Our customers are small factories that make T-shirts and vests. They want a flat-bed coverstitch machine that binds necks and armholes in one pass: it wraps a strip of knit round the raw edge and sews it down with the four-thread stitch 602 of ISO 4915. The two needle lines stand 3.2 mm apart, give or take 0.1. The strip comes off their slitters 25.4 mm wide and up to 1.2 mm thick. Plan on 300 machines a year.

It should sew 4,000 stitches a minute all shift, with the stitch length adjustable from 1.5 to 2.5 mm, and the knit mustn't come out stretched or wavy. Leave at least 175 mm between needles and column for the body of the shirt, and let the foot open 4 mm. With the foot up, the shirt has to pull out without a fight against the threads. The operator must be able to slacken the strip by foot, and to clear a thread jam without tools. Fast-running parts have to stay oiled through a shift. A daily look at the oil and a few drops from a can are fine, but oil on a white shirt is not.

It goes on the power stands they already have. Those bring up a 10 mm V-belt, section Z, and two treadle chains, and carry their own thread stand. We supply the table board with the machine in it, no bigger than 800 × 550 mm. We're a small machine-building shop with a foundry next door. At this volume there will be no press dies or moulds, though patterns, mandrels and drill jigs are all right. One fitter builds each machine with hand tools, so the timing shouldn't depend on his eye.

# The design

## What 4,000 stitches a minute does to the parts

I size for 4,500 a minute, which leaves an eighth in hand. The needle bar with its clamp and head weighs about 80 g and moves 28.7 mm. Its inertia load is 0.08 kg × 0.01435 m × (471 rad/s)² = 255 N. I put the needles' push through a seam at only 30 N, so moving mass governs the drive, not cloth.

The second hard demand is timing. The looper has to pass about 0.05 mm behind the needles at every stitch.

## Choices that fix the layout

| Question | Taken | Weighed against it | Why that loses |
|---|---|---|---|
| Drive to the needles | One shaft line in the bed; a rod up the column rocks a lever in the arm | A second shaft in the arm, belted to the first | Looper and feed need the low shaft anyway. One degree of belt lag moves the needles 0.25 mm at mid-stroke |
| Needle rod and lever | Aluminium 7075 | Steel of the same size | 2.8 times the mass, and inertia load rises with it |
| Frame | Bed and arm cast apart | One casting | The column would close over the crank chamber, so rods and eccentrics could not drop in from above |
| Stitch length | A stud clamped in a curved slot | Exchange eccentrics | Each change would mean stripping the shaft |

## From crank to needle

The crank travels 23.1 mm. The lever's arms, about 104 and 129.5 mm, turn that into 28.7 mm at the needles. Beside the hub the long arm is 10 × 23 mm: 255 N × 115 mm gives 33 MPa, and the arm's own mass adds about a quarter. That makes about 41 MPa. Handbooks give polished 7075-T6 about 160 MPa at 5 × 10⁸ cycles, some 2,080 hours at 4,000 a minute, and no endless life. The hub round its pressed bush and the tapped eyelet hole still have to be worked out.

The rod's ball slides on an 8 mm hardened pin, because the lever swings in a plane across the crank's. A collar keeps the ball from running down the slope.

Screws press both needles against the inner walls of their holes, so those walls set the gauge.

## A looper that goes round the needles

A blade that only swung left and right would return through the needles' path. One eccentric with 9.7 mm of travel therefore swings the looper about 23 mm. A second, with 1.83 mm, rocks its shaft and moves the blade about 3 mm fore and aft (1.83 × 49/30). Blade and needle together are 1.8 mm thick, so it can pass behind on the way in and in front on the way back.

The eccentrics sit with set screws on flats, and that fixes their timing. The avoid arm has a slit hub instead, and is clamped with the looper set to the needles.

Bell crank, carrier crank and spreader holder each hang on one M4 set screw, so these screws have thread lock and bear on flats too. On a round shaft a slip would shift the spreader, or let the bell crank walk along its shaft, and a spreader struck by the needles can throw splinters. The model has no eye or finger guard there yet; both must be added. The carrier's two flats also time the spreader.

## Feeding knit without stretching it

The stitch eccentric rocks the feed shaft through the slotted arm. With the stud closest in, the dogs travel 1.83 × 35/21 = 3.1 mm. Furthest out, the useful feed falls to about 1.1 mm. The slot's radius equals the link's 46 mm length, so a new setting does not shift the middle of the stroke.

A second slotted arm drives the front dog by itself, so the cloth can be fed in faster or slower than it leaves. Its key goes in through a slot in the cloth plate's skirt. The lift eccentric's flange and a bronze collar guide both feed bars sideways.

## Strip, foot and threads

The folder tapers from 27 mm wide to a beak and turns the strip between channel and sheath. It rides on a hinged bracket that swings clear. A sprung plate brakes the strip; the second treadle swings it about 4 mm off.

The first treadle lifts the foot. The same lever slides a separator 3.9 mm, which parts the discs of the two needle threads and the looper thread.

## Oil

A hollow dipper on the rod cap feeds the crank pin and throws oil up the column. Wicks lift oil to the main shaft, whose bore carries it to the left-hand bush and four eccentrics. Rocking shafts have felts for the can.

## Materials and processes at 300 a year

| Pieces | Material | Process | What it asks of the shape |
|---|---|---|---|
| Bed, arm, handwheel | Cast iron | Sand cast, machined, painted | Draft; the bed needs no core, the arm one |
| Covers, belt guard | Aluminium A356 | Sand cast, drilled; end cover also milled | Flat joint faces |
| Needle lever, rod and cap | 7075-T6 | Milled from block | Rounded inside corners |
| Spreader rod | 7075-T6 | Laser cut, ground, reamed | One thickness |
| Main, looper, feed and spreader shafts; needle and presser bars | Hardened shafting | Faced, ground; main shaft and needle bar also drilled | Plain diameters, flats |
| Crankshaft, eccentrics | 42CrMo4 | Turned, running faces hardened and ground | Round journals |
| Running links, looper rocker | Phosphor bronze | Laser cut, reamed | One thickness; no separate bushes |
| Clamped levers | Steel S235 | Mostly laser cut, drilled in jigs | Flat outlines |
| Looper, dogs, throat plate, foot, needle guard | Tool steel O1 | Cut or milled, hardened | Slots with round ends |
| Folder | Nickel silver, 0.6 mm | Laser cut, formed on a mandrel | Thin, ductile sheet |
| Plates, tray, eyelets | Mild or stainless steel | Laser cut, bent | Holes clear of bends |
| Gaskets | Cork | Cut from sheet | Wide webs |

Bought: needles, spherical bearings, screws, pins, shaft seal, sight glass, felts, magnets and rubber isolators.

## Building it from the bed up

1. Press bushes, dowels and wicks into the bed.
2. Drop in feed and looper groups; push their shafts and the main shaft through.
3. Fit crankshaft, needle rod and bearing housing, then the plates.
4. Lower the arm onto two dowels and fasten it with four M6 screws.
5. Fit lever, needle bar, spreader and foot.
6. Close the covers; add handwheel, tensions and binder.
7. Lower the head into its table.

## Check against the brief

The model below still lacks the changes asked for here. The sole's spring, the throat plate's catch, the cover thread's release, the beak, the looper's timing, the guards at the needles, the tolerances behind the needle lines and the load sums still to be done hold up its release; the looper's setting gauge must be ready before the first delivery.

| Target | Verdict |
|---|---|
| Stitch 602 | To be tested in cloth |
| Needle lines 3.2 ± 0.1 mm | Not shown yet: 3.18, or 3.14 with the holes at their upper limit, leaves 0.04 mm for the drill jig's spacing and the needle shanks together; both tolerances have to be set |
| Strip 25.4 × 1.2 mm | Met on size: 27 wide, 1.5 mm gap at the beak; running to be tested |
| 4,000 stitches a minute | To be tested over a whole shift; only the needle drive's load is worked, at 4,500, and the other drives' must follow |
| Stitch 1.5 to 2.5 mm | Met: 1.1 to 3.1 |
| No stretch or waves | Adjustable; to be tested |
| 175 mm beside the needles | Met: about 196 at the plate, behind the folder; the slide cover's knob stands 8 mm up within it |
| Foot opens 4 mm | Missed when the sole tips. Level, it opens 4.5 above the raised dogs; tipped its full 5°, the lifted sole leaves about 3 over the front teeth. A light spring must level it when lifted, yet let it rock over seams; its place and force have to be worked out, and both need a test |
| Shirt pulls out freely | Missed in part: the cover thread stays under tension. The lifter must open both its pairs of discs too; linkage and treadle force have to be worked out |
| Strip slackened by foot | Met: the plate opens to about 4 mm, and the strip is 1.2 at most |
| Jams cleared without tools | Missed in part. Met at the looper: slide cover on magnets; end cover and binder on hinges with leaf catches. A wad wedged under the throat plate may need its two screws out. A catch worked by hand must replace them, with two pins that keep the plate clear of the dogs; its form has to be worked out, and its hold at speed needs a test |
| Oiled through a shift, clean shirts | To be tested |
| Belt and two chains | Met: groove 10 mm wide at the rim, two chain holes |
| Board 800 × 550 mm | Met: 710 × 483 |
| No dies; timing not by eye | No dies: met. One fitter with hand tools: to be tried on the first machine. Timing: missed in part; flats set the eccentrics and the spreader, but the looper is still set to the needles by hand. So is the needle bar's height, as the flat lets its clamp sit 0.6 mm higher or lower. A setting gauge must fix that height first, then place the looper while its arm is clamped; where the gauge bears, and at which angle of the handwheel, has to be worked out |

Weak spots that stay open:

- The beak is two bare tabs, and the strip runs its last 16 mm or so unguided. The beak must be closed and brought nearer the needles, and the foot's toe, which stands close behind it, cut back to make room.
- The looper meets the needles an estimated 2 to 3 mm above their eyes, which is high; its eccentric's angle has to be worked out again.
- No pump returns the oil, hence the daily look at the level.
- The wall between the bed's oil chambers may hide a shrinkage void, so the first castings get a leak test.
- Strength is worked out by hand only and still needs a trial.

design.py (build123d, millimetres) builds the pieces and their assembly, and ends with product, the parts list, where each made piece names the folder of its shop programs. Its other words: bodies: what moves as one, the first standing still; joins: how the copies of a body hold; joints: a tree, each at 0 in the pose drawn; stops: copies that meet at the end of a range; loops: pins that close a linkage; followers: pushed along until they touch; springs: their two ends; cables: drawn only; order: each copy with the way it comes from, and how far; show: about six seconds of the product at work; stands: false if it is held, hung or bolted down; mounted: what a wall, door or bench holds; bends: pressed aside as the other moves; yearly: how many are made in a year; spec: the ratings, loads, sizes and flows of such a product; turn: leaves its place by turning; tolerances: datums, sizes and fits that matter, by piece. Part 1 of 4:

FILE: design.py
"""Two-needle coverstitch binding machine, sunk in its table board.

Sizes run from the point where the needle bar's axis meets the top of the cloth plate; the needles stand at the top of their stroke.
"""
from functools import cache
from math import acos, asin, atan2, cos, degrees, hypot, radians, sin, sqrt

from build123d import *


PLAY, END_PLAY, PRESS, DRAFT = 0.04, 0.1, 0.03, 1.5
BUSH_PRESS, CLOSE_IN, PIN_PRESS = 0.04, 0.03, 0.01  # a bush's bore closes in when it is pressed; bought pins are m6
BUSH, HUB, LINK, PLATE = 22, 8, 4, 3  # length of a bush; thickness of a hub, a link, a plate
CORK, GASKET = 1.2, 1  # a gasket as cut, and as squeezed
MAIN_D, ROCK_D, NEEDLE_BAR_D, PRESSER_D, CARRIER_D = 14, 10, 6.5, 8, 12
FLAT, CLOSE_FIT = 0.4, 0.02  # depth of the flat under a set screw; play of a spigot
PASSAGE_D, WICK, OIL_HOLE, OIL_WAY, FELT_PRESS = 10, 5, 3.5, 2, 0.2  # holes along the sump, for long wicks, for felts and in journals

# Table
TABLE_Z, BOARD, TRAY_Z, LOWEST_Z = -62, 25, -112, -120
TABLE = (-190, 520, -143, 340)  # left, right, front, back
RECESS, NOTCH = (-137, 422, -76, 124), (0, 134, -112)
PLUGS = [(-100, -109), (-100, 156), (349, 312)]
TRAY_SCREWS = [(x, y) for x in (-70, 190, 370) for y in (-129, 141)]
BELT_SLOT, STRIP_CHAIN, LIFTER_CHAIN = (327, 347, -35, 75), (223, -70), (238, 93)  # ways down to motor and treadles

# Bed. The dipper of the rod cap throws oil up the column, and wicks lift it to the main shaft; rock shafts and head have felts for the oil can.
# No pump or siphon brings the oil back
BED_LEFT, BED_RIGHT, BED_FRONT = -72, 318, -46
BED_TOP, RIM_Z, SUMP_Z, BED_BOTTOM = -6, -68, -88, -95
SHAFT, FEED_SHAFT, LOOPER_SHAFT, SPREADER_SHAFT = (20, -32), (66, -60), (-19.8, -56), (44, 174)  # y, z
WALL_BUSH_X, LOOPER_BUSH_X, FEED_BUSH_X, WICK_X = -47, 50, 28, (148, 207)
FEED_POST, BELL_POST = (30, 48, 52, 80), (83, 109, -44, -11.5)  # carry the bushes of feed shaft and cross shaft
WALL_STEP, NEEDLE_GUARD_SCREWS = (-9, 27, -11), [(-35, 12.5), (-35, 20)]  # front, back and floor of a step in the bearing wall
ISOLATORS = [(x, y) for x in (-62, 308) for y in (-36, 107)]
COLUMN_SCREWS = [(x, y) for x in (232, 296) for y in (-27, 67)]  # bed and arm are two castings, joined with sealant
COLUMN_DOWELS, DOWEL_SEAT, DOWEL_HOLE = [(264, -27), (264, 67)], 5.99, 6.06
HOUSING_D, HOUSING_SCREWS = 42, [(27 * cos(radians(a)), 27 * sin(radians(a))) for a in (30, 150, 270)]
GAUGE, DRAIN, PASSAGE, BED_EYELET = (279, -54), (255, -78), (20, -76), (195, -38.5, -25)  # drain, passage and eyelet
COVER_CATCH, BRACKET_CATCH, CATCH_SCREWS, LEAF, CATCH_RISE = (-68, -2), (25, -39), (28, 35), 0.6, 4
HINGE_Z, HINGE_OUT, HINGE_SCREWS = -66, 8.1, [(-5, -9), (5, -9)]
FRONT_HINGES, END_HINGES, BRACKET_SWING, COVER_SWING = (-42, 76), (-37, 107), 84.5, 75.5

# Arm. A row is a section: x and z of its inner and outer tip, half its width, how deep the two tips are rounded
ARM_Y, ARM_WALL, HEAD_X, TOP_X, DECK_Z = 20, 8, -14, 203, 189
ARM_ROWS = [((-18, 58), (-18, 216), 43, 46, 32), ((-3, 59), (-3, 216), 43, 46, 32), ((11, 65), (11, 216), 43, 44, 32),
            ((25, 80), (25, 215.5), 43.5, 36, 32), ((41, 96), (41, 215), 44, 28, 32), ((62, 110), (62, 214.5), 44.5, 24, 32),
            ((92, 118), (92, 213.5), 45, 22, 31), ((128, 121), (130, 212), 46, 22, 30), ((160, 119), (175, 210), 47, 22, 30),
            ((184, 112), (222, 207), 48, 23, 29), ((200, 101), (268, 201), 49, 25, 27), ((210, 88), (300, 172), 50, 27, 24),
            ((215, 72), (313, 122), 51, 28, 20), ((214, 52), (317, 75), 52, 29, 18), ((207, 29), (317, 35), 53, 30, 18),
            ((200, 8), (317, 9), 54, 30, 18), ((196, -10), (317, -10), 54, 30, 18)]
SPREADER_LUG = (208, 230, 33, 80, 163, 185)  # inside the column, for the right bush of the spreader shaft
LOBE = (50, 138, 30, 46)  # y, z and the two radii of the bulge behind the head
HEAD_SCREWS, HEAD_SEAT_X = [(y, z) for y in (-10, 50) for z in (92, 194)], -27
TOP_SCREWS, TOP_SEAT_Z, TOP_WINDOW, FILLER = [(215, -9), (215, 49), (266, 20)], 192.5, (239, 21, 42, 58), (232, 20, 203)
BEAD = (286.5, 47, 41)  # right end, half width and corner radius of the top cover's rim
GUARD_X, GUARD_R, GUARD_SCREWS = 319, 74, [(-12, 57), (12, 57)]
EYELET_SLOT, FRAME_EYELET, SMALL_TENSION, GUIDE_WIRE, WIRE_SEAT_Z = (40, 156, 42, 9), (103, -28, 162), (21, -26, 116), (11, -10), 79
ARCH_EYELET, EYELET_SEAT, WIRE_EYE, WIRE_TURN = (150, ARM_Y, 122), 26, 6.5, 30
OIL_CUP, LINK_WICK_END, REGULATOR_D = (15, -12, 200), (13, -7, 181), 14
TENSION_Y, TENSION_SLOPE, TENSION_PITCH, RELEASE_ALONG = -35, -58.5, 37, 92
*TENSIONS, RELEASE = [(221 + along * cos(radians(TENSION_SLOPE)), 157 + along * sin(radians(TENSION_SLOPE))) for along in (0, TENSION_PITCH, 2 * TENSION_PITCH, RELEASE_ALONG)]
REAR_TENSION = (272, 76, 55)
LEAD_IN, POST_FLANGE, DISC, DISC_SHEET, TENSION_SPRING, SMALL_SPRING = 1.5, 3, 28, 0.8, 12, 7.7

# Needle drive
CRANK_X, CRANK_R, CRANK_PIN_D, CRANK_ANGLE, NEEDLE_ROD, ROD_THICK, CAP_SCREW = 246, 11.55, 12, -84, 193, 10, 11
LEVER_PIVOT, LEVER_ARM, LEVER_THICK, STUD_FACE_Y, EYELET_ON_LEVER = (142, 160), 129.5, 10, -29, (-102, -3)
LEVER_HUB, LEVER_STEP, LEVER_TAIL, LEVER_PIN_D, DIPPER, CRANK_WEB = 15, -14, 97, 8, 26, 16
PIN_COLLAR_D, PIN_COLLAR = 10, 2.95  # on the lever pin, between the lever's tail and the ball
MAIN_START, MAIN_LENGTH, THRUST_COLLAR = -69.2, 241, 7
NEEDLE_LINK, CLAMP_ARM, ACCESS_Z, STUD_SCREW = 19, 12.5, 155.5, (LEVER_PIVOT[0], -17, 197)
GAUGE_OF_NEEDLES, NEEDLE, NEEDLE_POINT_Z, NEEDLE_BAR, NEEDLE_SEAT = 3.18, 38, 10.5, 201, 9
STAGGER, THREAD_HOLE_Y, BAR_EYES = 3.3, -4.7, (10, 15, 24, 28)  # the looper comes later to the left needle, which stands lower by STAGGER
NEEDLE_SHANK, NEEDLE_HOLE, HEAD_STEP = 1.62, 1.7, (2.8, 3)  # face and height of the step in the back of the needle head
NEEDLE_HOLE_X = (GAUGE_OF_NEEDLES + NEEDLE_HOLE - NEEDLE_SHANK) / 2

# Eccentrics, looper and feed
SMALL_THROW, SMALL_D, LARGE_THROW, LARGE_D = 1.83 / 2, 20, 9.7 / 2, 28
SMALL_FLANGE, FEED_COLLAR_D = 27, 25  # the two feed bars run between the lift eccentric's flange and the feed collar
ROCKER_PIVOT, BELL_PIVOT, ROCKER_ARM, BELL_ARM, LOOPER_LINK = (6, -68), (96, -68), 34, 30, 43
LOOPER_THICK, LOOPER_SEAT, LOOPER_SCREWS, AVOID_ARM, AVOID_LINK = 1, 72, (40, 48), 30, 30
PINCH_SCREW, PINCH_LUG, SLIT = (-9.5, 6, HUB / 2), 14, 1  # the avoid arm's clamp: where the screw's head bears, how far the jaws reach, their gap
LOOPER_R, LOOPER_TIP, LOOPER_BEVEL, LOOPER_LAND = 61, 101.5, 10, 0.1
LOOPER_EYE_R, LOOPER_EYES, LOOPER_GROOVE = 59.8, (LOOPER_SEAT, LOOPER_TIP - 3), 0.3  # eyes at heel and point, and the depth of the groove between them
NEEDLE_GUARD_Y, NEEDLE_GUARD_Z, NEEDLE_GUARD_SHEET, NEEDLE_GUARD_LEAD = 0.42, -11.5, 2, 0.5  # its face and its top edge
TAKE_UP_X, TAKE_UP_EYE, TAKE_UP_SCREW, TAKE_UP_THROW, TAKE_UP_LOBES = 59, (10.5, -22.5), (-33, -44), 13.5, [(25, 25), (85, 12)]  # a lobe: angle, diameter
TAKE_UP_HOLES = [(0, 0), (0, 22.5)]  # of the eyelet's two screws, from the first
TAKE_UP_SEAT = 193  # its set screw lies where the thread never touches
BALL_RISE = 4.5  # from a lever's face to the middle of its ball joint
FEED_LINK, FEED_ARM, STITCH_SET, DIFFERENTIAL_SET, DIFFERENTIAL_TURN = 46, 35, 0, 12, -22  # the studs go from -8.5 to 22 degrees: a feed of 3.1 to 1.1
MAIN_BAR, DIFFERENTIAL_BAR, BAR_GUIDES = (-0.2, 6), (-5.3, 5), [(11, -14.5), (46, -14.5)]  # left face and thickness
DOG_SEAT, DOG_RISE, DOG_ROWS, TOOTH = -8.5, 1, (-5.5, 0, 5.5), 1.5
DOG_ROOM = 3  # from each end of a row to the end of its slot, for the longest stitch with the most differential feed
MAIN_TEETH, FRONT_TEETH = [(1.5, 19.5), (6, 19.5)], [(-11, -2), (-11, -5.5)]  # the outer rows reach on beside the needles; the middle row
MAIN_SCREWS, FRONT_SCREWS, DOG_FOOT, LIFT_BLOCK = (25, 32), (-21, -28), 4, (26, 24)

# Spreader and presser
SPREADER_X, SPREADER_ROD, SPREADER_LEVER, SPREADER_ARM, SPREADER_LINK, CARRIER_ARM = 226.2, 206, 30, 37, 20, 19
PRESSER_Y, HOLDER_Z, CARRIER_BUSH, HOLDER_FACE, SPREADER_SCREWS = 22, 38, 80, 15, (-3, 3)
GUIDE_Z, PRESSER_SPRING, FOOT_LIFT, LIFTER_PIVOT, LIFTER_THICK = 145, 42, 4.5, (130, 82, 145), 6
GUIDE_SLOT = (0, GUIDE_Z + FOOT_LIFT / 2 - 1, FOOT_LIFT + 8.1, 6.1)  # keeps the presser bar from turning, and ends its lift
SOLE, SHANK, SOLE_PIN, SOLE_ROCK, SOCKET = (14, 2), 11, (6, 4.6), 5, (8, 13)  # the sole's width and thickness; floor and mouth of the socket
LOST_MOTION, RELEASE_D, RELEASE_ARM, RELEASE_PIN, RELEASE_TURN = 1.3, 8, 10, 6, 19  # the release shaft turns so far to each side
LIFTER_SWING = round(degrees(asin((FOOT_LIFT + LOST_MOTION) / LIFTER_PIVOT[0])), 2)
ANCHOR, RETURN_SPRING, SEPARATOR_Z, SEPARATOR_SHEET = (207, 80, 169), 42, 4.1, 0.8

# Plates and binding attachments
FRONT_Y, BACK_Y, SEAM_X, SEAM = -52, 122, -38, 0.4
THROAT, THROAT_SCREWS, SLIDE, KNOB = (-17, 13, -28, 40), [(-11.5, -22), (-11.5, 34)], (13.4, 160, 6, 52), (141, 36)
SUPPORT_SCREWS, LID_SCREWS = [(-32, -20), (-32, 38)], [(151, -3), (187, -31), (151, 73), (187, 73)]
SUPPORT_FIXINGS, SUPPORT_DOWELS, LID_FIXINGS = [(-32, -30.5), (-32, 46)], [(-32, -13), (-32, 31)], [(151, 8), (151, 60), (190.5, -8), (190.5, 55)]
MAGNETS, KEY_SLOT = [(25, 29), (152, 33)], (17, -31, 36, 10)
FOLDER_TIP, FOLDER_YAW, FOLDER_PITCH, FOLDER_SHEET = (9, -28, 5.1), -6, 2.2, 0.6
LEDGE_Z, BRACKET_SCREWS = -44, [(107, -26), (121, -26)]
LEDGE_SCREWS = [(x, LEDGE_Z - HUB / 2) for x in (43, 68)]
TENSIONER_X, TENSIONER_SCREWS, TENSIONER_PIVOT, STUD_Z, KNOB_Z = 223, [(-17, -78), (5, -78)], (-58.8, -53), -15, 22
GUIDE_PIN, STRIP_SPRING, STRIP, STRIP_TILT, STRIP_SWING = (298, -58, -26), 26, 0.8, 0.46, 3.3  # the plate lies parallel on a strip of this thickness

X, Y, Z = Vector(1, 0, 0), Vector(0, 1, 0), Vector(0, 0, 1)
PITCH = {2.5: 0.45, 3: 0.5, 4: 0.7, 5: 0.8, 6: 1}
PIVOT_SCREW = {3: (4, 7, 1.8, 4.5), 4: (5.5, 8.5, 2.4, 6), 6: (8, 13, 3.1, 9)}  # DIN 923: shoulder, head, its height, thread


# ---- Places

def polar(r, angle, z=0):
    return Vector(r * cos(radians(angle)), r * sin(radians(angle)), z)


def on_x(x, yz, turn=0):
    return Pos(x, *yz) * Plane.YZ.location * Rot(0, 0, turn)


def on_y(y, xz, turn=0):
    return Pos(xz[0], y, xz[1]) * Plane.XZ.location * Rot(0, 0, turn)


def facing(at, way):
    return Plane(at, z_dir=way).location


def spot(place, *point):
    return (place * Pos(*point)).position


def between(a, b, normal):
    """The place of a link whose eyes lie at a and b."""
    way = (b - a).normalized()
    return Plane(a, way, normal - way * normal.dot(way)).location


def swung(place, eye, pin, length):
    """The lever at place, turned until a link of that length reaches from its eye to the pin."""
    short = lambda angle: (spot(place * Rot(0, 0, angle), eye) - pin).length < length
    low, high = -25, 25
    for _ in range(32):
        middle = (low + high) / 2
        low, high = (middle, high) if short(middle) == short(low) else (low, middle)
    return place * Rot(0, 0, low)


# ---- Features

def holes(points, way, d, depth, start=Vector()):
    add([Solid.make_cylinder(d / 2, depth, Plane(start + Vector(p), z_dir=way)) for p in points], mode=Mode.SUBTRACT)


def countersinks(points, top, d):
    """Seats for ISO 10642 screws."""
    holes(points, -Z, 1.125 * d if d > 3 else 3.4, top, Z * top)
    add([Solid.make_cone(1.12 * d, 0, 1.12 * d, Plane((*p, top), z_dir=-Z)) for p in points], mode=Mode.SUBTRACT)


def set_screw_hole(angle=90, z=HUB / 2, d=4, reach=24):
    holes([(0, 0, z)], polar(1, angle), d, reach)


def flats(place, d, seats):
    """Flats for the set screws on the shaft at that place."""
    add([box((d - PLAY) / 2 - FLAT, d, -d, d, -3, 3).moved(place.inverse() * seat) for seat in seats], mode=Mode.SUBTRACT)


def oil_holes(bushes, reach):
    for place in bushes:
        holes([spot(place, 0, 0, BUSH / 2)], Plane(place).y_dir, OIL_HOLE, reach)


def centre_hole(z, way):
    add(Solid.make_cone(1.44, 0, 2.5, Plane((0, 0, z), z_dir=way)), mode=Mode.SUBTRACT)


def box(x0, x1, y0, y1, z0, z1):
    return Solid.make_box(x1 - x0, y1 - y0, z1 - z0, Plane((x0, y0, z0)))


def rectangle(x0, x1, y0, y1, r, mode=Mode.ADD):
    with Locations(((x0 + x1) / 2, (y0 + y1) / 2)):
        RectangleRounded(x1 - x0, y1 - y0, r, mode=mode) if r else Rectangle(x1 - x0, y1 - y0, mode=mode)


def rounded(*points, mode=Mode.ADD):
    """A polygon; a third number rounds that corner."""
    face = Face(Wire.make_polygon([p[:2] for p in points]))
    for x, y, r in (p for p in points if len(p) == 3):
        face = face.fillet_2d(r, [face.vertices().sort_by_distance((x, y, 0))[0]])
    add(face, mode=mode)


def circles(points, d, mode=Mode.SUBTRACT):
    with Locations(*points):
        Circle(d / 2, mode=mode)


def web(a, da, b, db):
    """Two eyes and the tapered web between them."""
    a, b = Vector(a), Vector(b)
    way, lean = degrees(atan2((b - a).Y, (b - a).X)), degrees(acos((da - db) / 2 / (b - a).length))
    rounded(*[tuple(p + polar(d / 2, way + s * lean))[:2] for p, d, s in ((a, da, -1), (b, db, -1), (b, db, 1), (a, da, 1))])
    circles([a], da, Mode.ADD)
    circles([b], db, Mode.ADD)


def drafted(outline, z0, z1, r, mode=Mode.ADD, floor=0):
    """A cast block or pocket that narrows from z0 to z1; the outline is x0, x1, y0, y1 or a list of corners."""
    if not isinstance(outline, list):
        outline = [(outline[i], outline[j]) for i, j in ((0, 2), (1, 2), (1, 3), (0, 3))]
    face = Face(Wire.make_polygon([(*p, z0) for p in (outline if z1 > z0 else outline[::-1])]))
    block = Solid.extrude_taper(face.fillet_2d(r, face.vertices()), Z * (z1 - z0), DRAFT)
    add(block.fillet(floor, block.faces().sort_by(Axis.Z)[0].edges()) if floor else block, mode=mode)


def bend(a, b, angle, r, t, plane=Plane.XY):
    """Bends sheet at its edge a to b, with the metal on the right; gives the plane of the flange, x along the bend."""
    frame = plane.location * Plane(a, Vector(b) - Vector(a), Z).location
    lift, length = t + r if angle > 0 else -r, (Vector(b) - Vector(a)).length
    edge = Face(Wire.make_polygon([(0, 0, 0), (length, 0, 0), (length, 0, t), (0, 0, t)]))
    add(Solid.revolve(edge, abs(angle), Axis((0, 0, lift), X * angle)).moved(frame))
    return Plane(frame * Pos(0, 0, lift) * Rot(angle, 0, 0) * Pos(0, 0, -lift))


def panel(plane, t, *points):
    """A flat panel of sheet on that plane."""
    with BuildSketch() as flat:
        rounded(*points)
    add(Solid.extrude(flat.face(), Z * t).moved(plane.location))


def revolved(*points, arc=360):
    """A round body from its half section: radius, height and, if rounded, the corner's radius."""
    with BuildSketch() as half:
        rounded(*points)
    add(Solid.revolve(half.face().moved(Plane.XZ.location), arc, Axis.Z))


def turned(*steps, bore=0, edge=0.4):
    """A stepped round piece standing on z = 0: diameter and length of each step; outside corners are chamfered."""
    points, z, sizes = [], 0, [0, *(d for d, _ in steps), 0]
    for below, (d, length), above in zip(sizes, steps, sizes[2:]):
        points += [(d / 2 - edge, z), (d / 2, z + edge)] if d > below + 4 * edge else [(d / 2, z)]
        z += length
        points += [(d / 2, z - edge), (d / 2 - edge, z)] if d > above + 4 * edge else [(d / 2, z)]
    revolved((bore / 2, 0), *points, (bore / 2, z))


def round_piece(*steps, **more):
    with BuildPart() as piece:
        turned(*steps, **more)
    return piece.part


def bush(bore, outside, length=BUSH, oil=0):
    with BuildPart() as sleeve:
        turned((outside + BUSH_PRESS, length), bore=bore + CLOSE_IN)
        if oil:
            holes([(0, -outside, length / 2)], Y, oil, 2 * outside)
    return sleeve.part


def shaft(d, length, place, seats):
    with BuildPart() as bar:
        turned((d - PLAY, length), edge=0.5)
        flats(place, d, seats)
    return bar.part


def coil(outside, wire, length):
    with BuildPart() as spring:
        revolved((outside / 2 - wire, 0), (outside / 2, 0), (outside / 2, length), (outside / 2 - wire, length))
    return spring.part


def link(length, first, second, thick, waist):
    """A rod between two eyes, each given as outside and bore."""
    with BuildPart() as rod:
        with BuildSketch() as outline:
            rectangle(0, length, -waist / 2, waist / 2, 0)
            circles([(0, 0)], first[0], Mode.ADD)
            circles([(length, 0)], second[0], Mode.ADD)
            fillet([v for v in outline.vertices() if abs(v.Y) > 1], 4)
            circles([(0, 0)], first[1])
            circles([(length, 0)], second[1])
        extrude(amount=thick)
    return rod.part


def crank_arm(length, tap, bore=ROCK_D, screw=90, screw_d=4):
    """A lever that a set screw holds on its shaft, tapped for a pivot screw."""
    with BuildPart() as arm:
        with BuildSketch():
            web((0, 0), bore + 10, (length, 0), tap + 7)
            circles([(0, 0)], bore)
            circles([(length, 0)], tap)
        extrude(amount=HUB)
        set_screw_hole(screw, d=screw_d)
    return arm.part


# ---- Frame and covers

def bed_casting():
    top = BED_TOP + 3
    with BuildPart() as bed:
        drafted((BED_LEFT - 3, BED_RIGHT + 5.5, BED_FRONT - 3, 118), BED_BOTTOM, RIM_Z, 7)
        drafted((-62, 308, -36, 107), RIM_Z, SUMP_Z, 15, Mode.SUBTRACT, 3)
        drafted([(141, -12), (176, -42), (BED_RIGHT + 5, -42), (BED_RIGHT + 5, 82), (141, 82)], SUMP_Z, top, 6)  # oil chambers
        drafted([(158, 6), (186, -20), (186, 66), (158, 66)], top, SUMP_Z, 5, Mode.SUBTRACT, 2.5)
        drafted((215, 300, -15, 55), top, SUMP_Z, 10, Mode.SUBTRACT, 3)
        drafted((-46.5, -25.5, -40, 52), SUMP_Z, top, 6)  # bearing wall and posts
        for post, height in (((-46, -26, 40, 82), -46), (FEED_POST, -46), ((52, 70, -41, -5), TAKE_UP_SCREW[1]), (BELL_POST, -55),
                             ((226, 250, 76, 112), RIM_Z - 2)):
            drafted(post, SUMP_Z, height, 4)
    return bed.part

@cache
def make_bed():
    with BuildPart() as bed:
        add(bed_casting())
        add(box(BED_LEFT, BED_RIGHT, BED_FRONT, 130, BED_BOTTOM - 1, BED_TOP), mode=Mode.INTERSECT)
        add(box(-50, -20, *WALL_STEP, 0), mode=Mode.SUBTRACT)
        holes([(-60, *SHAFT)], X, 18, 290)
        holes([(-60, *LOOPER_SHAFT), (-60, *FEED_SHAFT)], X, 14, 135)
        holes([(BED_RIGHT, *SHAFT)], -X, HOUSING_D, 25)
        holes([(BED_RIGHT, SHAFT[0] + y, SHAFT[1] + z) for y, z in HOUSING_SCREWS], -X, 4, 9)
        holes([(BED_RIGHT, *PASSAGE)], -X, 12, 25)
        holes([(220, *PASSAGE)], -X, PASSAGE_D, 220 - WICK_X[0])  # oil passage, drilled through the plug's hole
        add(Solid.make_cone(PASSAGE_D / 2, 0.2, 2.9, Plane((WICK_X[0], *PASSAGE), z_dir=-X)), mode=Mode.SUBTRACT)
        holes([(x, *PASSAGE) for x in WICK_X], Z, WICK, 75)
        oil_holes(ROCK_BUSHES[:5], 25)
        holes([(DRAIN[0], BED_FRONT, DRAIN[1])], Y, 12, 36)
        holes([BED_EYELET], -Y, EYELET_SEAT, 5)
        holes([BED_EYELET], Y, 3, 8)
        holes(TAKE_UP_HOLES, -Z, 3, 8, TAKE_UP_EYELET.position)
        holes([(BELL_PIVOT[0], BED_FRONT, BELL_PIVOT[1])], Y, 14, 40)
        holes([(GAUGE[0], BED_FRONT, GAUGE[1])], Y, 23, 7)
        holes([(GAUGE[0], BED_FRONT, GAUGE[1])], Y, 16, 36)
        holes([(x + u, BED_FRONT, HINGE_Z + v) for x in FRONT_HINGES for u, v in HINGE_SCREWS], Y, 3, 6.5)
        holes([(BED_LEFT, y + u, HINGE_Z + v) for y in END_HINGES for u, v in HINGE_SCREWS], X, 3, 6.5)
        holes([(TENSIONER_X + u, BED_FRONT, z) for u, z in TENSIONER_SCREWS], Y, 4, 11)
        holes(SUPPORT_SCREWS + LID_SCREWS, -Z, 4, 9, Z * BED_TOP)
        holes(SUPPORT_FIXINGS + LID_FIXINGS, -Z, 3, 7.5, Z * BED_TOP)
        holes(SUPPORT_DOWELS, -Z, 3 - PIN_PRESS, 6, Z * BED_TOP)
        holes(NEEDLE_GUARD_SCREWS, -Z, 3, 8.5, Z * WALL_STEP[2])
        holes([spot(CATCHES[0], x, 0) for x in CATCH_SCREWS], -Z, 2.5, 8)
        holes([LIFTER_CHAIN], Z, 13, 30, Z * BED_BOTTOM)
        holes(COLUMN_DOWELS, -Z, DOWEL_SEAT, 10, Z * BED_TOP)
        holes(COLUMN_SCREWS, Z, 6.6, 100, Z * BED_BOTTOM)
        holes(COLUMN_SCREWS, Z, 11, BED_TOP - BED_BOTTOM - 30, Z * BED_BOTTOM)
        holes(ISOLATORS, Z, 6, 13, Z * BED_BOTTOM)
    return bed.part


def section(inner, outer, half, inner_round, outer_round, wall=0):
    """An outline across the arm, or across the room behind a wall."""
    a, b = Vector(inner[0], ARM_Y, inner[1]), Vector(outer[0], ARM_Y, outer[1])
    way = (b - a).normalized()
    tips = (a + way * wall, way * (inner_round - wall)), (b - way * wall, -way * (outer_round - wall))
    edges = []
    for side in (Y * (half - wall), Y * (wall - half)):
        edges += [Edge.make_bezier(tip, tip + side * 0.6 + depth * 0.05, tip + side + depth * 0.4, tip + side + depth) for tip, depth in tips]
        edges.append(Edge.make_line(*(tip + side + depth for tip, depth in tips)))
    return Wire(edges)


def head_section(x, wall=0):
    (_, low), (_, high), *rest = ARM_ROWS[0]
    return section((x, low), (x, high), *rest, wall)


def lobe_section(x, less=0):
    return Wire.make_ellipse(LOBE[3] - less, LOBE[2] - less, Plane((x, *LOBE[:2]), Z, X))


@cache
def arm_skin():
    return Solid.make_loft([section(*row) for row in ARM_ROWS])


def arm_room():
    with BuildPart() as room:
        add(Solid.make_loft([section(*row, ARM_WALL + (row[1][1] < 40) * 2 + (row[1][1] < 10) * 4) for row in ARM_ROWS]))
        add([box(-30, 17, -40, 80, 40, 98), box(-30, 12, -40, 80, 186, 230), box(TOP_X - ARM_WALL, 330, -40, 80, DECK_Z - 6, 230)], mode=Mode.SUBTRACT)
        with BuildSketch(Plane.XY.offset(DECK_Z - 12)):
            with Locations(TOP_WINDOW[:2]):
                RectangleRounded(*TOP_WINDOW[2:], 8)
        extrude(amount=16)
        add([box(-30, 5, 33, 80, 163, 200), box(*SPREADER_LUG), box(130, 154, -40, -12, 148, 230)], mode=Mode.SUBTRACT)  # bearing lugs
    return room.part


def boss(x, y, z, d):
    """A round seat on the front or back of the arm."""
    way, high = (1, 26) if y > ARM_Y else (-1, 16)
    add(Solid.make_cone(d / 2 + 2, d / 2, high, Plane((x, y - high * way, z), z_dir=Y * way)))


SEATS = [(*SMALL_TENSION, 17), (*FRAME_EYELET, 13), (LEVER_PIVOT[0], STUD_FACE_Y, LEVER_PIVOT[1], 24), (*LIFTER_PIVOT, 24), (*REAR_TENSION, 18),
         *[(x, TENSION_Y, z, 18) for x, z in TENSIONS], (*ANCHOR, 12), *[(RELEASE[0], y, RELEASE[1], 14) for y in (TENSION_Y, LIFTER_PIVOT[1] - HUB - END_PLAY)]]


def arm_outside(stock=0):
    with BuildPart() as arm:
        add(arm_skin())
        add(Solid.make_loft([lobe_section(x, less) for x, less in ((-18, 0), (-11, 0.5), (-5, 22))], ruled=True))
        with BuildSketch(Plane((0, -19, 0), polar(1, -2.3), polar(1, -92.3))):  # the sunk panel over the arch
            with BuildLine():
                Spline((30, 104), (55, 138), (80, 162), (104, 173), tangents=((1, 1.4), (1, 0.2)))
                Line((104, 173), (180, 174))
                Spline((180, 174), (212, 150), (232, 90), tangents=((1, 0), (0, -1)))
                Polyline((232, 90), (30, 90), (30, 104))
            make_face()
        extrude(amount=10, mode=Mode.SUBTRACT)
        for x, y, z, d in SEATS:
            boss(x, y + stock * (1 if y > ARM_Y else -1), z, d - stock / 4)
        boss(183, -30, 162, 15)
        boss(66, ANCHOR[1], ANCHOR[2], 12)  # with the seats on the back, it locates the casting for milling
        add(Solid.make_cone(23, 20, 12 + stock, Plane((GUARD_X - 12, ARM_Y, SHAFT[1] + GUARD_SCREWS[0][1]), z_dir=X)))
    return arm.part


@cache
def make_arm():
    with BuildPart() as arm:
        add(arm_outside())
        add(arm_room(), mode=Mode.SUBTRACT)
        add([box(-30, HEAD_X, -50, 90, 0, 230), box(150, 330, -50, 90, -20, BED_TOP), box(TOP_X, 330, -50, 90, DECK_Z, 230)], mode=Mode.SUBTRACT)
        for y, (x, z, length, width) in ((-12, EYELET_SLOT), (70, GUIDE_SLOT)):
            with BuildSketch(Plane.XZ.offset(-y)):
                with Locations((x, z)):
                    SlotOverall(length, width, rotation=90)
        extrude(amount=20, mode=Mode.SUBTRACT)
        for at, d, z in (((0, 0), 18, 205), ((0, PRESSER_Y), 20, 213), (OIL_CUP[:2], 6, OIL_CUP[2]), (STUD_SCREW[:2], 12, STUD_SCREW[2])):
            holes([at], Z, d, 30, Z * z)
        holes([LINK_WICK.position], Plane(LINK_WICK).z_dir, OIL_HOLE, 22)
        holes([spot(ROCK_BUSHES[5], 0, 31, BUSH / 2)], Z, 6, 12)
        oil_holes(ROCK_BUSHES[5:6], 32)
        oil_holes(ROCK_BUSHES[6:7], 12)
        holes([(0, 0, 50)], Z, 12, 170)
        holes([(0, PRESSER_Y, 50)], Z, REGULATOR_D, 170)
        holes([(0, PRESSER_Y, 50)], Z, 16, 55)
        holes([GUIDE_WIRE], -Z, 7, 20, Z * WIRE_SEAT_Z)
        holes([GUIDE_WIRE], Z, 3, 8, Z * WIRE_SEAT_Z)
        holes([STUD_SCREW[:2]], Z, 4, 40, Z * LEVER_PIVOT[1])
        holes([STUD_SCREW[:2]], Z, 5, 25, Z * (LEVER_PIVOT[1] + 18))
        holes([(LEVER_PIVOT[0], -35, LEVER_PIVOT[1])], Y, 14, 30)
        holes([(LEVER_PIVOT[0], 40, LEVER_PIVOT[1])], Y, ROCK_D, 35)
        holes([(CLAMP_ARM, -30, ACCESS_Z)], Y, 9, 20)
        holes([(x, TENSION_Y, z) for x, z in TENSIONS], Y, 5, 22)
        holes([SMALL_TENSION, FRAME_EYELET], Y, 3, 20)
        holes([REAR_TENSION], -Y, 5, 18)
        holes([LIFTER_PIVOT], -Y, 6, 14)
        holes([ANCHOR], -Y, 3, 8)
        holes([(RELEASE[0], TENSION_Y, RELEASE[1])], Y, RELEASE_D, 120)
        holes([ARCH_EYELET], -Z, EYELET_SEAT, 10)
        holes([ARCH_EYELET], Z, 3, 12)
        holes([(HEAD_X, *SPREADER_SHAFT)], X, 14, 247)
        holes([(HEAD_X, *p) for p in HEAD_SCREWS], X, 4, 11)
        holes([(GUARD_X, SHAFT[0] + y, SHAFT[1] + z) for y, z in GUARD_SCREWS], -X, 4, 20)
        holes(TOP_SCREWS, -Z, 4, 7.5, Z * DECK_Z)
        holes(COLUMN_SCREWS, Z, 6, 15, Z * BED_TOP)
        holes(COLUMN_DOWELS, Z, DOWEL_HOLE, 12, Z * BED_TOP)
    return arm.part


def head_cover_casting():
    joint = HEAD_X - GASKET
    with BuildPart() as cover:
        add(Solid.make_loft([head_section(joint, 5), head_section(-31.5, 8)]))
        with BuildSketch(Plane.YZ.offset(-33)):  # lugs for the screws
            with Locations(*[(y + (6 if y > ARM_Y else -6), z) for y, z in HEAD_SCREWS]):
                RectangleRounded(28, 17, 5)
        extrude(amount=22, taper=2, mode=Mode.SUBTRACT)
        room = cover.part
        add(Solid.make_loft([head_section(x, less) for x, less in ((joint, 0), (-22, 0.5), (-29, 2), (-34, 6), (-36.5, 12))]), mode=Mode.REPLACE)
        add(Solid.make_loft([lobe_section(x, less) for x, less in ((joint, 0), (-24, 0.5), (-31, 2.5), (-34, 7))]))
        add(room, mode=Mode.SUBTRACT)
        with BuildSketch(Plane.YZ.offset(-36.5)):
            with Locations((8, 124), (32, 124)):
                SlotOverall(16, 8, rotation=90)
        extrude(amount=1, taper=20, mode=Mode.SUBTRACT)
    return cover.part


def make_head_cover():
    with BuildPart() as cover:
        add(head_cover_casting())
        holes([(-40, *p) for p in HEAD_SCREWS], X, 4.5, 30)
        holes([(HEAD_SEAT_X, *p) for p in HEAD_SCREWS], -X, 9, 15)
    return cover.part


def make_head_gasket():
    with BuildPart() as gasket:
        with BuildSketch():
            add(Face(head_section(0, 0.3)).moved(Plane.YZ.location.inverse()))
            with Locations(LOBE[:2]):
                Ellipse(LOBE[2] - 0.3, LOBE[3] - 0.3)
            rectangle(-16, 57, 98, 187, 5, Mode.SUBTRACT)
            circles(HEAD_SCREWS, 4.5)
        extrude(amount=CORK)
    return gasket.part


def top_cover_casting():
    with BuildPart() as cover:
        drafted((TOP_X + 0.5, 330, -50, 90), DECK_Z + GASKET, 220, 5)
        add(arm_skin(), mode=Mode.INTERSECT)
        with BuildSketch(Plane.XY.offset(DECK_Z + GASKET)):  # the bead along the lower edge
            rounded((TOP_X + 1, ARM_Y - BEAD[1]), (BEAD[0], ARM_Y - BEAD[1], BEAD[2]), (BEAD[0], ARM_Y + BEAD[1], BEAD[2]), (TOP_X + 1, ARM_Y + BEAD[1]))
        bead = extrude(amount=3.5, mode=Mode.PRIVATE).solid()
        add(bead.fillet(1.2, bead.edges().group_by(Axis.Z)[-1]))
    return cover.part


def make_top_cover():
    with BuildPart() as cover:
        add(top_cover_casting())
        holes(TOP_SCREWS, Z, 4.5, 30, Z * DECK_Z)
        holes(TOP_SCREWS, Z, 9, 20, Z * TOP_SEAT_Z)
        holes([FILLER], Z, 18, 10)
        holes([FILLER], -Z, 12, 15)
    return cover.part


def make_top_gasket():
    with BuildPart() as gasket:
        with BuildSketch():
            rounded((TOP_X + 1, -22), (279, -22, 32), (279, 62, 32), (TOP_X + 1, 62))
            with Locations(TOP_WINDOW[:2]):
                RectangleRounded(*TOP_WINDOW[2:], 8, mode=Mode.SUBTRACT)
            circles(TOP_SCREWS, 4.5)
        extrude(amount=CORK)
    return gasket.part


def end_cover_casting():
    """Its own z points left from the seam."""
    with BuildPart() as cover:
        with BuildSketch():
            rectangle(-BACK_Y, -FRONT_Y, -100, 0, 5)
        extrude(amount=52, taper=1.1)
        fillet(cover.faces().sort_by(Axis.Z)[-1].edges(), 4)
        with BuildSketch():
            rectangle(4 - BACK_Y, -4 - FRONT_Y, -110, -4, 2)
        extrude(amount=48, taper=1.1, mode=Mode.SUBTRACT)
        with BuildSketch(Plane.YZ):
            rounded((-57, 0), (-72, 44), (-74, 53), (-120, 53), (-120, 0))
        extrude(amount=130, both=True, mode=Mode.SUBTRACT)
        drafted((COVER_PIN.X - 6, COVER_PIN.X + 6, COVER_PIN.Y - 1.5, -2), 49, COVER_PIN.Z - 6, 1)  # pad for the catch pin
    return cover.part


HINGE_POCKETS = [(-y - 10.3, -y + 10.3, -90, -56) for y in END_HINGES]


def make_end_cover():
    with BuildPart() as cover:
        add(end_cover_casting())
        with BuildSketch(Plane.XY.offset(52)):
            for pocket in HINGE_POCKETS:
                rectangle(*pocket, 4.5)
        extrude(amount=-20, mode=Mode.SUBTRACT)
        holes([(-130, HINGE_Z, SEAM_X - BED_LEFT + HINGE_OUT)], X, 4.1, 190)
        holes([COVER_PIN], -Y, 8, 3)
        holes([COVER_PIN], Y, 4, 3)
    return cover.part


def guard_casting():
    with BuildPart() as guard:
        revolved((48.2, 0), (GUARD_R, 0, 5), (GUARD_R, 5.1), (GUARD_R - 0.5, 27, 1.5), (GUARD_R - 4.7, 27, 1.5), (GUARD_R - 5.5, 5, 4), (48, 5), arc=180)
        with BuildSketch(Plane.YZ):  # draft on the ends
            rounded((0, 5), (0.6, 28), (-1, 28), (-1, -1), (0.2, -1))
        extrude(amount=GUARD_R + 1, both=True, mode=Mode.SUBTRACT)
    return guard.part


def make_belt_guard():
    with BuildPart() as guard:
        add(guard_casting())
        holes(GUARD_SCREWS, Z, 4.5, 6)
    return guard.part


def make_hinge_block():
    with BuildPart() as block:
        with BuildSketch():
            rectangle(-10, 10, -14, 4, 1)
        extrude(amount=12)
        countersinks(HINGE_SCREWS, 12, 3)
        holes([(-10, 0, HINGE_OUT)], X, 4 - PIN_PRESS, 20)
    return block.part


def make_catch_spring():
    """The catch pin runs up the lip and drops into the hole at the origin"""
    with BuildPart() as leaf:
        panel(Plane.XY, LEAF, (-5, -6), (CATCH_SCREWS[1] + 3.5, -6, 2), (CATCH_SCREWS[1] + 3.5, 6, 2), (-5, 6))
        panel(bend((-5, -6), (-5, 6), -30, 2.5, LEAF), LEAF, (0, 0), (12, 0), (12, 4, 2), (0, 4, 2))
        holes([(0, 0)], Z, 5.6, LEAF)
        holes([(x, 0) for x in CATCH_SCREWS], Z, 2.9, LEAF)
    return leaf.part


def make_catch_pin():
    """Its cone lies 0.3 deep in the leaf, and so draws the cover shut"""
    nose = -CATCH_RISE - 1.3
    with BuildPart() as pin:
        revolved((0, nose), (1.8, nose), (3.5, nose + 1.7), (3.5, 0), (2 + PRESS / 2, 0), (2 + PRESS / 2, 1.8), (1.8, 2), (0, 2))
    return pin.part


# ---- Plates and table

def make_cloth_plate():
    left, right, _, back = THROAT
    skirt = BACK_Y - 2 * PLATE
    with BuildPart() as plate:
        panel(Plane.XY, PLATE, (SEAM_X, FRONT_Y), (left - SEAM, FRONT_Y), (left - SEAM, back + SEAM), (right, back + SEAM), (right, SLIDE[3] + SEAM),
              (SLIDE[1] + SEAM, SLIDE[3] + SEAM), (SLIDE[1] + SEAM, SLIDE[2] - SEAM), (right + SEAM, SLIDE[2] - SEAM), (right + SEAM, -10), (144, -10, 5), (178, -39, 5),
              (208, -39, 2), (195, -20, 20), (195, 60, 20), (207, 78, 10), (224, 78, 3), (224, skirt), (SEAM_X, skirt))
        panel(bend((SEAM_X, skirt), (224, skirt), -90, PLATE, PLATE), PLATE, (0, 0), (224 - SEAM_X, 0), (224 - SEAM_X, 50, 8), (0, 50, 3))
        countersinks(SUPPORT_SCREWS + LID_SCREWS, PLATE, 4)
        with BuildSketch(Plane.XZ.offset(-BACK_Y)):  # a hex key goes through here to the stud of the differential feed
            with Locations((KEY_SLOT[0], KEY_SLOT[1] + PLATE)):
                SlotOverall(*KEY_SLOT[2:], rotation=90)
        extrude(amount=PLATE, mode=Mode.SUBTRACT)
    return plate.part


def make_plate_support():
    x, y = BRACKET_CATCH
    with BuildPart() as support:
        with BuildSketch():
            rounded((SEAM_X + 1, -44, 3), (x - 8, -44, 3), (x - 8, y + 6, 2), (x + 7, y + 6, 3), (x + 7, 70, 3), (SEAM_X + 1, 70, 3))
            rectangle(-8, 8, -37, 39, 2, Mode.SUBTRACT)
            circles(SUPPORT_SCREWS, 4.5)
            circles(SUPPORT_DOWELS, 3 + PLAY)
            circles(THROAT_SCREWS, 3)
            circles([(x, y + along) for along in CATCH_SCREWS], 2.5)
            circles(MAGNETS[:1], 6.2)
        extrude(amount=PLATE)
        countersinks(SUPPORT_FIXINGS, PLATE, 3)
    return support.part


def make_throat_plate():
    """The needle slots open to the rear, so that the stitches run off the tongue between them."""
    side = GAUGE_OF_NEEDLES / 2
    with BuildPart() as plate:
        with BuildSketch():
            rectangle(*THROAT, 1)
            for x in DOG_ROWS:
                for front, back in [(FRONT_TEETH[0][0], MAIN_TEETH[0][1])] if x else [MAIN_TEETH[1], FRONT_TEETH[1]]:
                    rectangle(x - 1.7, x + 1.7, front - DOG_ROOM, back + DOG_ROOM, 1.1, Mode.SUBTRACT)
            rounded((-side - 1, -1, 0.9), (1 - side, -1, 0.9), (1 - side, 2.6, 0.5), (side - 1, 2.6, 0.5), (side - 1, -1, 0.9), (side + 1, -1, 0.9),
                    (side + 1, 4.2, 1.5), (0, 7, 1), (-side - 1, 4.2, 1.5), mode=Mode.SUBTRACT)
        extrude(amount=PLATE)
        countersinks(THROAT_SCREWS, PLATE, 3)
    return plate.part


def make_slide_cover():
    with BuildPart() as cover:
        with BuildSketch():
            rectangle(*SLIDE, 1)
            circles([KNOB], 4)
        extrude(amount=PLATE)
    return cover.part


def make_slide_knob():
    with BuildPart() as knob:
        revolved((0, -3), (1.6, -3), (2 + PRESS / 2, -2.6), (2 + PRESS / 2, 0), (4.5, 0), (4.5, 8, 4), (0, 8))
    return knob.part


def lid(thick, window):
    with BuildPart() as plate:
        with BuildSketch():
            rounded((144, -10, 4), (178, -39, 4), (195, -39, 3), (195, 79, 3), (144, 79, 3))
            if window:
                rounded((158, 6, 5), (186, -20, 5), (186, 66, 5), (158, 66, 5), mode=Mode.SUBTRACT)
            circles(LID_SCREWS, 4.5)
            circles(LID_FIXINGS, 3.4)
        extrude(amount=thick)
    return plate.part


def make_reservoir_lid():
    with BuildPart() as cover:
        add(lid(PLATE - GASKET, False))
        countersinks(LID_FIXINGS, PLATE - GASKET, 3)
        holes(MAGNETS[1:], Z, 6.2, PLATE)
    return cover.part


def make_lid_gasket():
    return lid(CORK, True)

def make_table_board():
    (left, right, front, back), (a, b, notch) = RECESS, NOTCH
    with BuildPart() as board:
        with BuildSketch():
            rectangle(*TABLE, 10)
            rounded((left, front, 7), (a, front, 5), (a, notch, 10), (b, notch, 10), (b, front, 5), (right, front, 7), (right, back, 7), (left, back, 7), mode=Mode.SUBTRACT)
            circles(PLUGS, 24)
        extrude(amount=BOARD)
        holes(TRAY_SCREWS, Z, 3, 18)
    return board.part


def make_table_plug():
    return round_piece((23.9, 12), edge=1)


def make_tray():
    left, right, front, back, t = -108, 394, -117, 129, 2
    wall = TABLE_Z - BOARD - TRAY_Z - 4 * t
    with BuildPart() as tray:
        panel(Plane.XY, t, (left, front), (right, front), (right, back), (left, back))
        for a, b in (((right - 3, front), (left + 3, front)), ((left + 3, back), (right - 3, back))):
            length = right - left - 6
            side = bend(a, b, 90, t, t)
            panel(side, t, (0, 0), (length, 0), (length + 10, 1), (length + 33, wall - 1), (length, wall - 1), (length, wall), (0, wall), (0, wall - 1), (-33, wall - 1), (-10, 1))
            panel(bend((0, wall), (length, wall), -90, t, t, side), t, (0, 0), (length, 0), (length, 14, 4), (0, 14, 4))
        for a, b in (((left, front + 3), (left, back - 3)), ((right, back - 3), (right, front + 3))):
            width = back - front - 6
            panel(bend(a, b, 35, t, t), t, (0, 0), (width, 0), (width + 4.6, 4), (width + 4.6, 39), (-4.6, 39), (-4.6, 4))
        holes(TRAY_SCREWS, Z, 4.5, 30)
        with BuildSketch():
            rectangle(*BELT_SLOT, 5)
            circles([STRIP_CHAIN, LIFTER_CHAIN], 12, Mode.ADD)
            circles(ISOLATORS, 7, Mode.ADD)
        extrude(amount=t, mode=Mode.SUBTRACT)
    return tray.part


# ---- Drive and needles

def make_crankshaft():
    """z = 0 is the middle of the crank pin; the ends take coupling and handwheel. The cheeks are counterweights that pass the housing's seat."""
    cheek = ROD_THICK / 2 + END_PLAY
    with BuildPart() as crank:
        revolved((0, -74), (6.5, -74), ((MAIN_D - PLAY) / 2, -73.5), ((MAIN_D - PLAY) / 2, -cheek - 7), (20, -cheek - 7), (20, cheek + 7),
                 ((MAIN_D - PLAY) / 2, cheek + 7), ((MAIN_D - PLAY) / 2, 126.5), (6.5, 127), (0, 127))
        Box(50, 50, 2 * cheek, mode=Mode.SUBTRACT)
        add([box(0, 21, y, y + 13, -20, 20) for y in (CRANK_WEB / 2, -CRANK_WEB / 2 - 13)], mode=Mode.SUBTRACT)
        with Locations((CRANK_R, 0)):
            Cylinder((CRANK_PIN_D - PLAY) / 2, 2 * cheek)
        centre_hole(-74, Z)
        centre_hole(127, -Z)
        flats(CRANK, MAIN_D, CRANK_SEATS)
    return crank.part


def make_main_shaft():
    """A wick in its bore takes up oil in the second bush, and gives it to the first bush and to the four eccentrics. The flats set the timing."""
    ways = [*(seat * Pos(0, 0, HUB / 2 + 3.1) for seat in MAIN_SEATS[:4]), on_x(WALL_BUSH_X + BUSH / 2, SHAFT, 90), on_x(WICK_X[0], SHAFT, 270)]
    with BuildPart() as tube:
        add(shaft(MAIN_D, MAIN_LENGTH, MAIN_SHAFT, MAIN_SEATS))
        holes([(0, 0)], Z, 4, MAIN_LENGTH)
        holes([(0, 0, 0), (0, 0, MAIN_LENGTH - 9)], Z, 5, 9)
        for way in (Plane(MAIN_SHAFT.inverse() * place) for place in ways):
            holes([way.origin], way.x_dir, OIL_WAY, MAIN_D)
    return tube.part


def make_main_bush():
    return bush(MAIN_D, 18, oil=WICK)


def make_rock_bush():
    return bush(ROCK_D, 14, oil=OIL_HOLE)


def make_coupling():
    with BuildPart() as coupling:
        turned((26, 24), bore=MAIN_D)
        for z in (6, 18):
            set_screw_hole(0, z, 6)
    return coupling.part


def make_collar():
    with BuildPart() as collar:
        turned((20, HUB), bore=ROCK_D)
        set_screw_hole()
    return collar.part


def main_collar(d):
    with BuildPart() as collar:
        turned((d, THRUST_COLLAR), bore=MAIN_D)
        set_screw_hole(z=THRUST_COLLAR / 2)
    return collar.part


def make_thrust_collar():
    """It is the second flange of the looper's eccentric."""
    return main_collar(38)


def make_feed_collar():
    """It is set to the feed bars with a feeler, and keeps the dogs off the sides of their slots."""
    return main_collar(FEED_COLLAR_D)


def make_bearing_housing():
    with BuildPart() as housing:
        turned((32, 38), (HOUSING_D - CLOSE_FIT, 18), (64, 6), bore=18)
        holes([(0, 0, 62)], -Z, 30, 8)  # seat of a 14 x 30 x 7 shaft seal
        holes(HOUSING_SCREWS, Z, 4.5, 6, Z * 56)
        holes([(0, 0, 6.2), (0, 0, 24.5)], Y, 6, 20)  # splash runs down to the inner bush, and into the well between the two
        holes([(0, -12)], Z, 4.2, 55)  # and back from the seal
    return housing.part


def make_housing_gasket():
    with BuildPart() as gasket:
        add(ring(HOUSING_D + 0.4, 64, CORK))
        holes(HOUSING_SCREWS, Z, 4.5, CORK)
    return gasket.part


def make_handwheel():
    with BuildPart() as wheel:  # the groove takes a 10 mm V-belt, section Z
        revolved((MAIN_D / 2, 0), (43, 0), (44, 1), (44, 3), (34, 6), (34, 10), (44, 13), (44, 17), (52, 17, 3), (52, 32, 6), (15, 32), (15, 43), (14, 44), (MAIN_D / 2, 44))
        for angle in (0, 90):
            set_screw_hole(angle, 38, 6)
    return wheel.part


REGISTER = CAP_SCREW + 5  # the cap sits between two lips of the rod


def make_needle_rod():
    """x runs along the rod, from the split of the bearing on the crank pin."""
    wide = REGISTER + 3
    with BuildPart() as rod:
        with BuildSketch() as outline:
            rectangle(0, NEEDLE_ROD, -4, 4, 0)
            circles([(NEEDLE_ROD, 0)], 23, Mode.ADD)
            rounded((10, -wide, 3), (10, wide, 3), (-6, wide), (-6, REGISTER), (0, REGISTER, 2.2), (0, -REGISTER, 2.2), (-6, -REGISTER), (-6, -wide))
            fillet([v for v in outline.vertices() if abs(abs(v.Y) - 4) < 0.01 and v.X > 1], 3.2)
            circles([(0, 0)], CRANK_PIN_D)
            circles([(NEEDLE_ROD, 0)], 16 - PRESS)
        extrude(amount=ROD_THICK)
        holes([(0, y, ROD_THICK / 2) for y in (-CAP_SCREW, CAP_SCREW)], X, 4.5, 10)
    return rod.part


def make_rod_cap():
    """Its hollow dipper strikes the oil at any level that the gauge shows, and leads it to the crank pin."""
    half = REGISTER - PLAY / 2
    with BuildPart() as cap:
        with BuildSketch():
            rounded((0, -half, 2.5), (0, half, 2.5), (-10, half, 1), (-10, 4, 3.2), (-DIPPER, 4, 1), (-DIPPER, -4, 1), (-10, -4, 3.2), (-10, -half, 1))
            circles([(0, 0)], CRANK_PIN_D)
        extrude(amount=ROD_THICK)
        holes([(0, y, ROD_THICK / 2) for y in (-CAP_SCREW, CAP_SCREW)], -X, 4, 10)
        holes([(0, 0, ROD_THICK / 2)], -X, OIL_HOLE, DIPPER)
    return cap.part


def make_ball_pin():
    return round_piece((6 + PRESS, 10), (6 - PLAY, 16))


def make_lever_pin(stock=0):
    """Its collar keeps the rod's ball from running down the sloping pin."""
    return round_piece((LEVER_PIN_D + PRESS + stock, 24), (PIN_COLLAR_D, PIN_COLLAR), (LEVER_PIN_D - PLAY + stock, 14 - PIN_COLLAR))


def lever_outline():
    with BuildSketch() as outline:
        web((0, 0), 24, (-LEVER_ARM, 0), 12)
        rounded((0, -12), (LEVER_TAIL, -8), (LEVER_TAIL, 8), (0, 12))
    return outline.face()


def make_needle_lever():
    """z = 0 is its middle; hub and tail are thicker than the long arm."""
    with BuildPart() as lever:
        extrude(lever_outline(), LEVER_HUB / 2, both=True)
        add([box(-140, LEVER_STEP, -15, 15, z, z + 5) for z in (LEVER_THICK / 2, -LEVER_THICK / 2 - 5)], mode=Mode.SUBTRACT)
        for point, d in (((0, 0), 14), ((-LEVER_ARM, 0), 4), (EYELET_ON_LEVER, 3)):
            holes([point], Z, d, LEVER_HUB, Z * -LEVER_HUB / 2)
        holes([(LEVER_TAIL, 0)], -X, LEVER_PIN_D, 26)
    return lever.part


def make_lever_stud():
    neck = -STUD_FACE_Y - BUSH / 2 - END_PLAY
    with BuildPart() as stud:
        turned((ROCK_D - PLAY, 95 - neck), (14 - PLAY, neck), (16, 3), edge=0.6)
        holes([(0, 0)], Z, WICK, 96.5 + STUD_FACE_Y)  # oiled from behind
        holes([(0, 0, 94 + STUD_FACE_Y)], X, OIL_WAY, ROCK_D)
    return stud.part


def make_needle_link():
    with BuildPart() as rod:
        add(link(NEEDLE_LINK, (12, 5.55), (12, 5.55), LINK, 9))
        holes([(NEEDLE_LINK, 0, LINK / 2)], -X, OIL_WAY, NEEDLE_LINK + 7)  # oil from the wick goes to both pins
    return rod.part


def make_bar_clamp():
    with BuildPart() as clamp:
        with BuildSketch():
            rectangle(-9.5, CLAMP_ARM + 5, -LEVER_THICK / 2, LEVER_THICK / 2, 2)
            circles([(0, 0)], NEEDLE_BAR_D)
        extrude(amount=HUB)
        set_screw_hole(180, d=5)
        holes([(CLAMP_ARM, -6, HUB / 2)], Y, 4, 12)
    return clamp.part


def make_needle_bar():
    with BuildPart() as bar:
        turned((NEEDLE_BAR_D - PLAY, NEEDLE_BAR))
        holes([(0, 0, NEEDLE_BAR)], -Z, 3, 8)
        flats(Pos(0, 0, BAR_Z), NEEDLE_BAR_D, BAR_SEATS)
    return bar.part


def make_bar_bush():
    return bush(NEEDLE_BAR_D, 12)


def make_needle_head():
    """The right needle butts on the bar, the left one on the floor of its hole; their screws press both to the inner walls, which give the gauge.
    The step in its back passes the hinge of the lifted foot."""
    left, right = -GAUGE_OF_NEEDLES / 2, GAUGE_OF_NEEDLES / 2
    with BuildPart() as head:
        turned((13, NEEDLE_SEAT + 8))
        holes([(0, 0, NEEDLE_SEAT)], Z, NEEDLE_BAR_D, 8)
        set_screw_hole(0, NEEDLE_SEAT + 4, 3)
        holes([(-NEEDLE_HOLE_X, 0)], Z, NEEDLE_HOLE, NEEDLE_SEAT - STAGGER)
        holes([(NEEDLE_HOLE_X, 0)], Z, NEEDLE_HOLE, NEEDLE_SEAT)
        holes([(-7, 0, 3)], X, 2.5, 14)
        holes([(x, THREAD_HOLE_Y) for x in (left, right)], Z, 1.5, NEEDLE_SEAT + 8)
        add(box(-7, 7, HEAD_STEP[0], 7, 0, HEAD_STEP[1]), mode=Mode.SUBTRACT)
    return head.part


def make_needle():
    with BuildPart() as needle:  # type 121 GS, size 80
        revolved((0, 0), (0.4, 3), (0.4, 24), (NEEDLE_SHANK / 2, 27), (NEEDLE_SHANK / 2, NEEDLE), (0, NEEDLE))
        holes([(0, -1, 3.5)], Y, 0.35, 2)
    return needle.part


# ---- Eccentrics and looper

def eccentric(d, throw, flange, journal):
    with BuildPart() as piece:
        turned((flange, HUB), (d - PLAY, journal))
        holes([(-throw, 0)], Z, MAIN_D, 15)
        holes([(0, 0, HUB + 3.1)], X, OIL_WAY, d)
        set_screw_hole(0)
    return piece.part


def make_small_eccentric():
    return eccentric(SMALL_D, SMALL_THROW, SMALL_FLANGE, 5.8)


def make_large_eccentric():
    return eccentric(LARGE_D, LARGE_THROW, LARGE_D + 4, 6.2)


def make_take_up():
    """Its rim takes up the looper thread as fast as the looper gives it back, until the needles have gone down behind the blade."""
    rounds = [((0, 0), 24), *((polar(TAKE_UP_THROW, angle), d) for angle, d in TAKE_UP_LOBES)]
    with BuildPart() as cam:
        with BuildSketch():
            for k in range(3):
                web(*rounds[k - 1], *rounds[k])
            circles([(0, 0)], MAIN_D)
        extrude(amount=HUB)
        set_screw_hole(TAKE_UP_SEAT)
    return cam.part
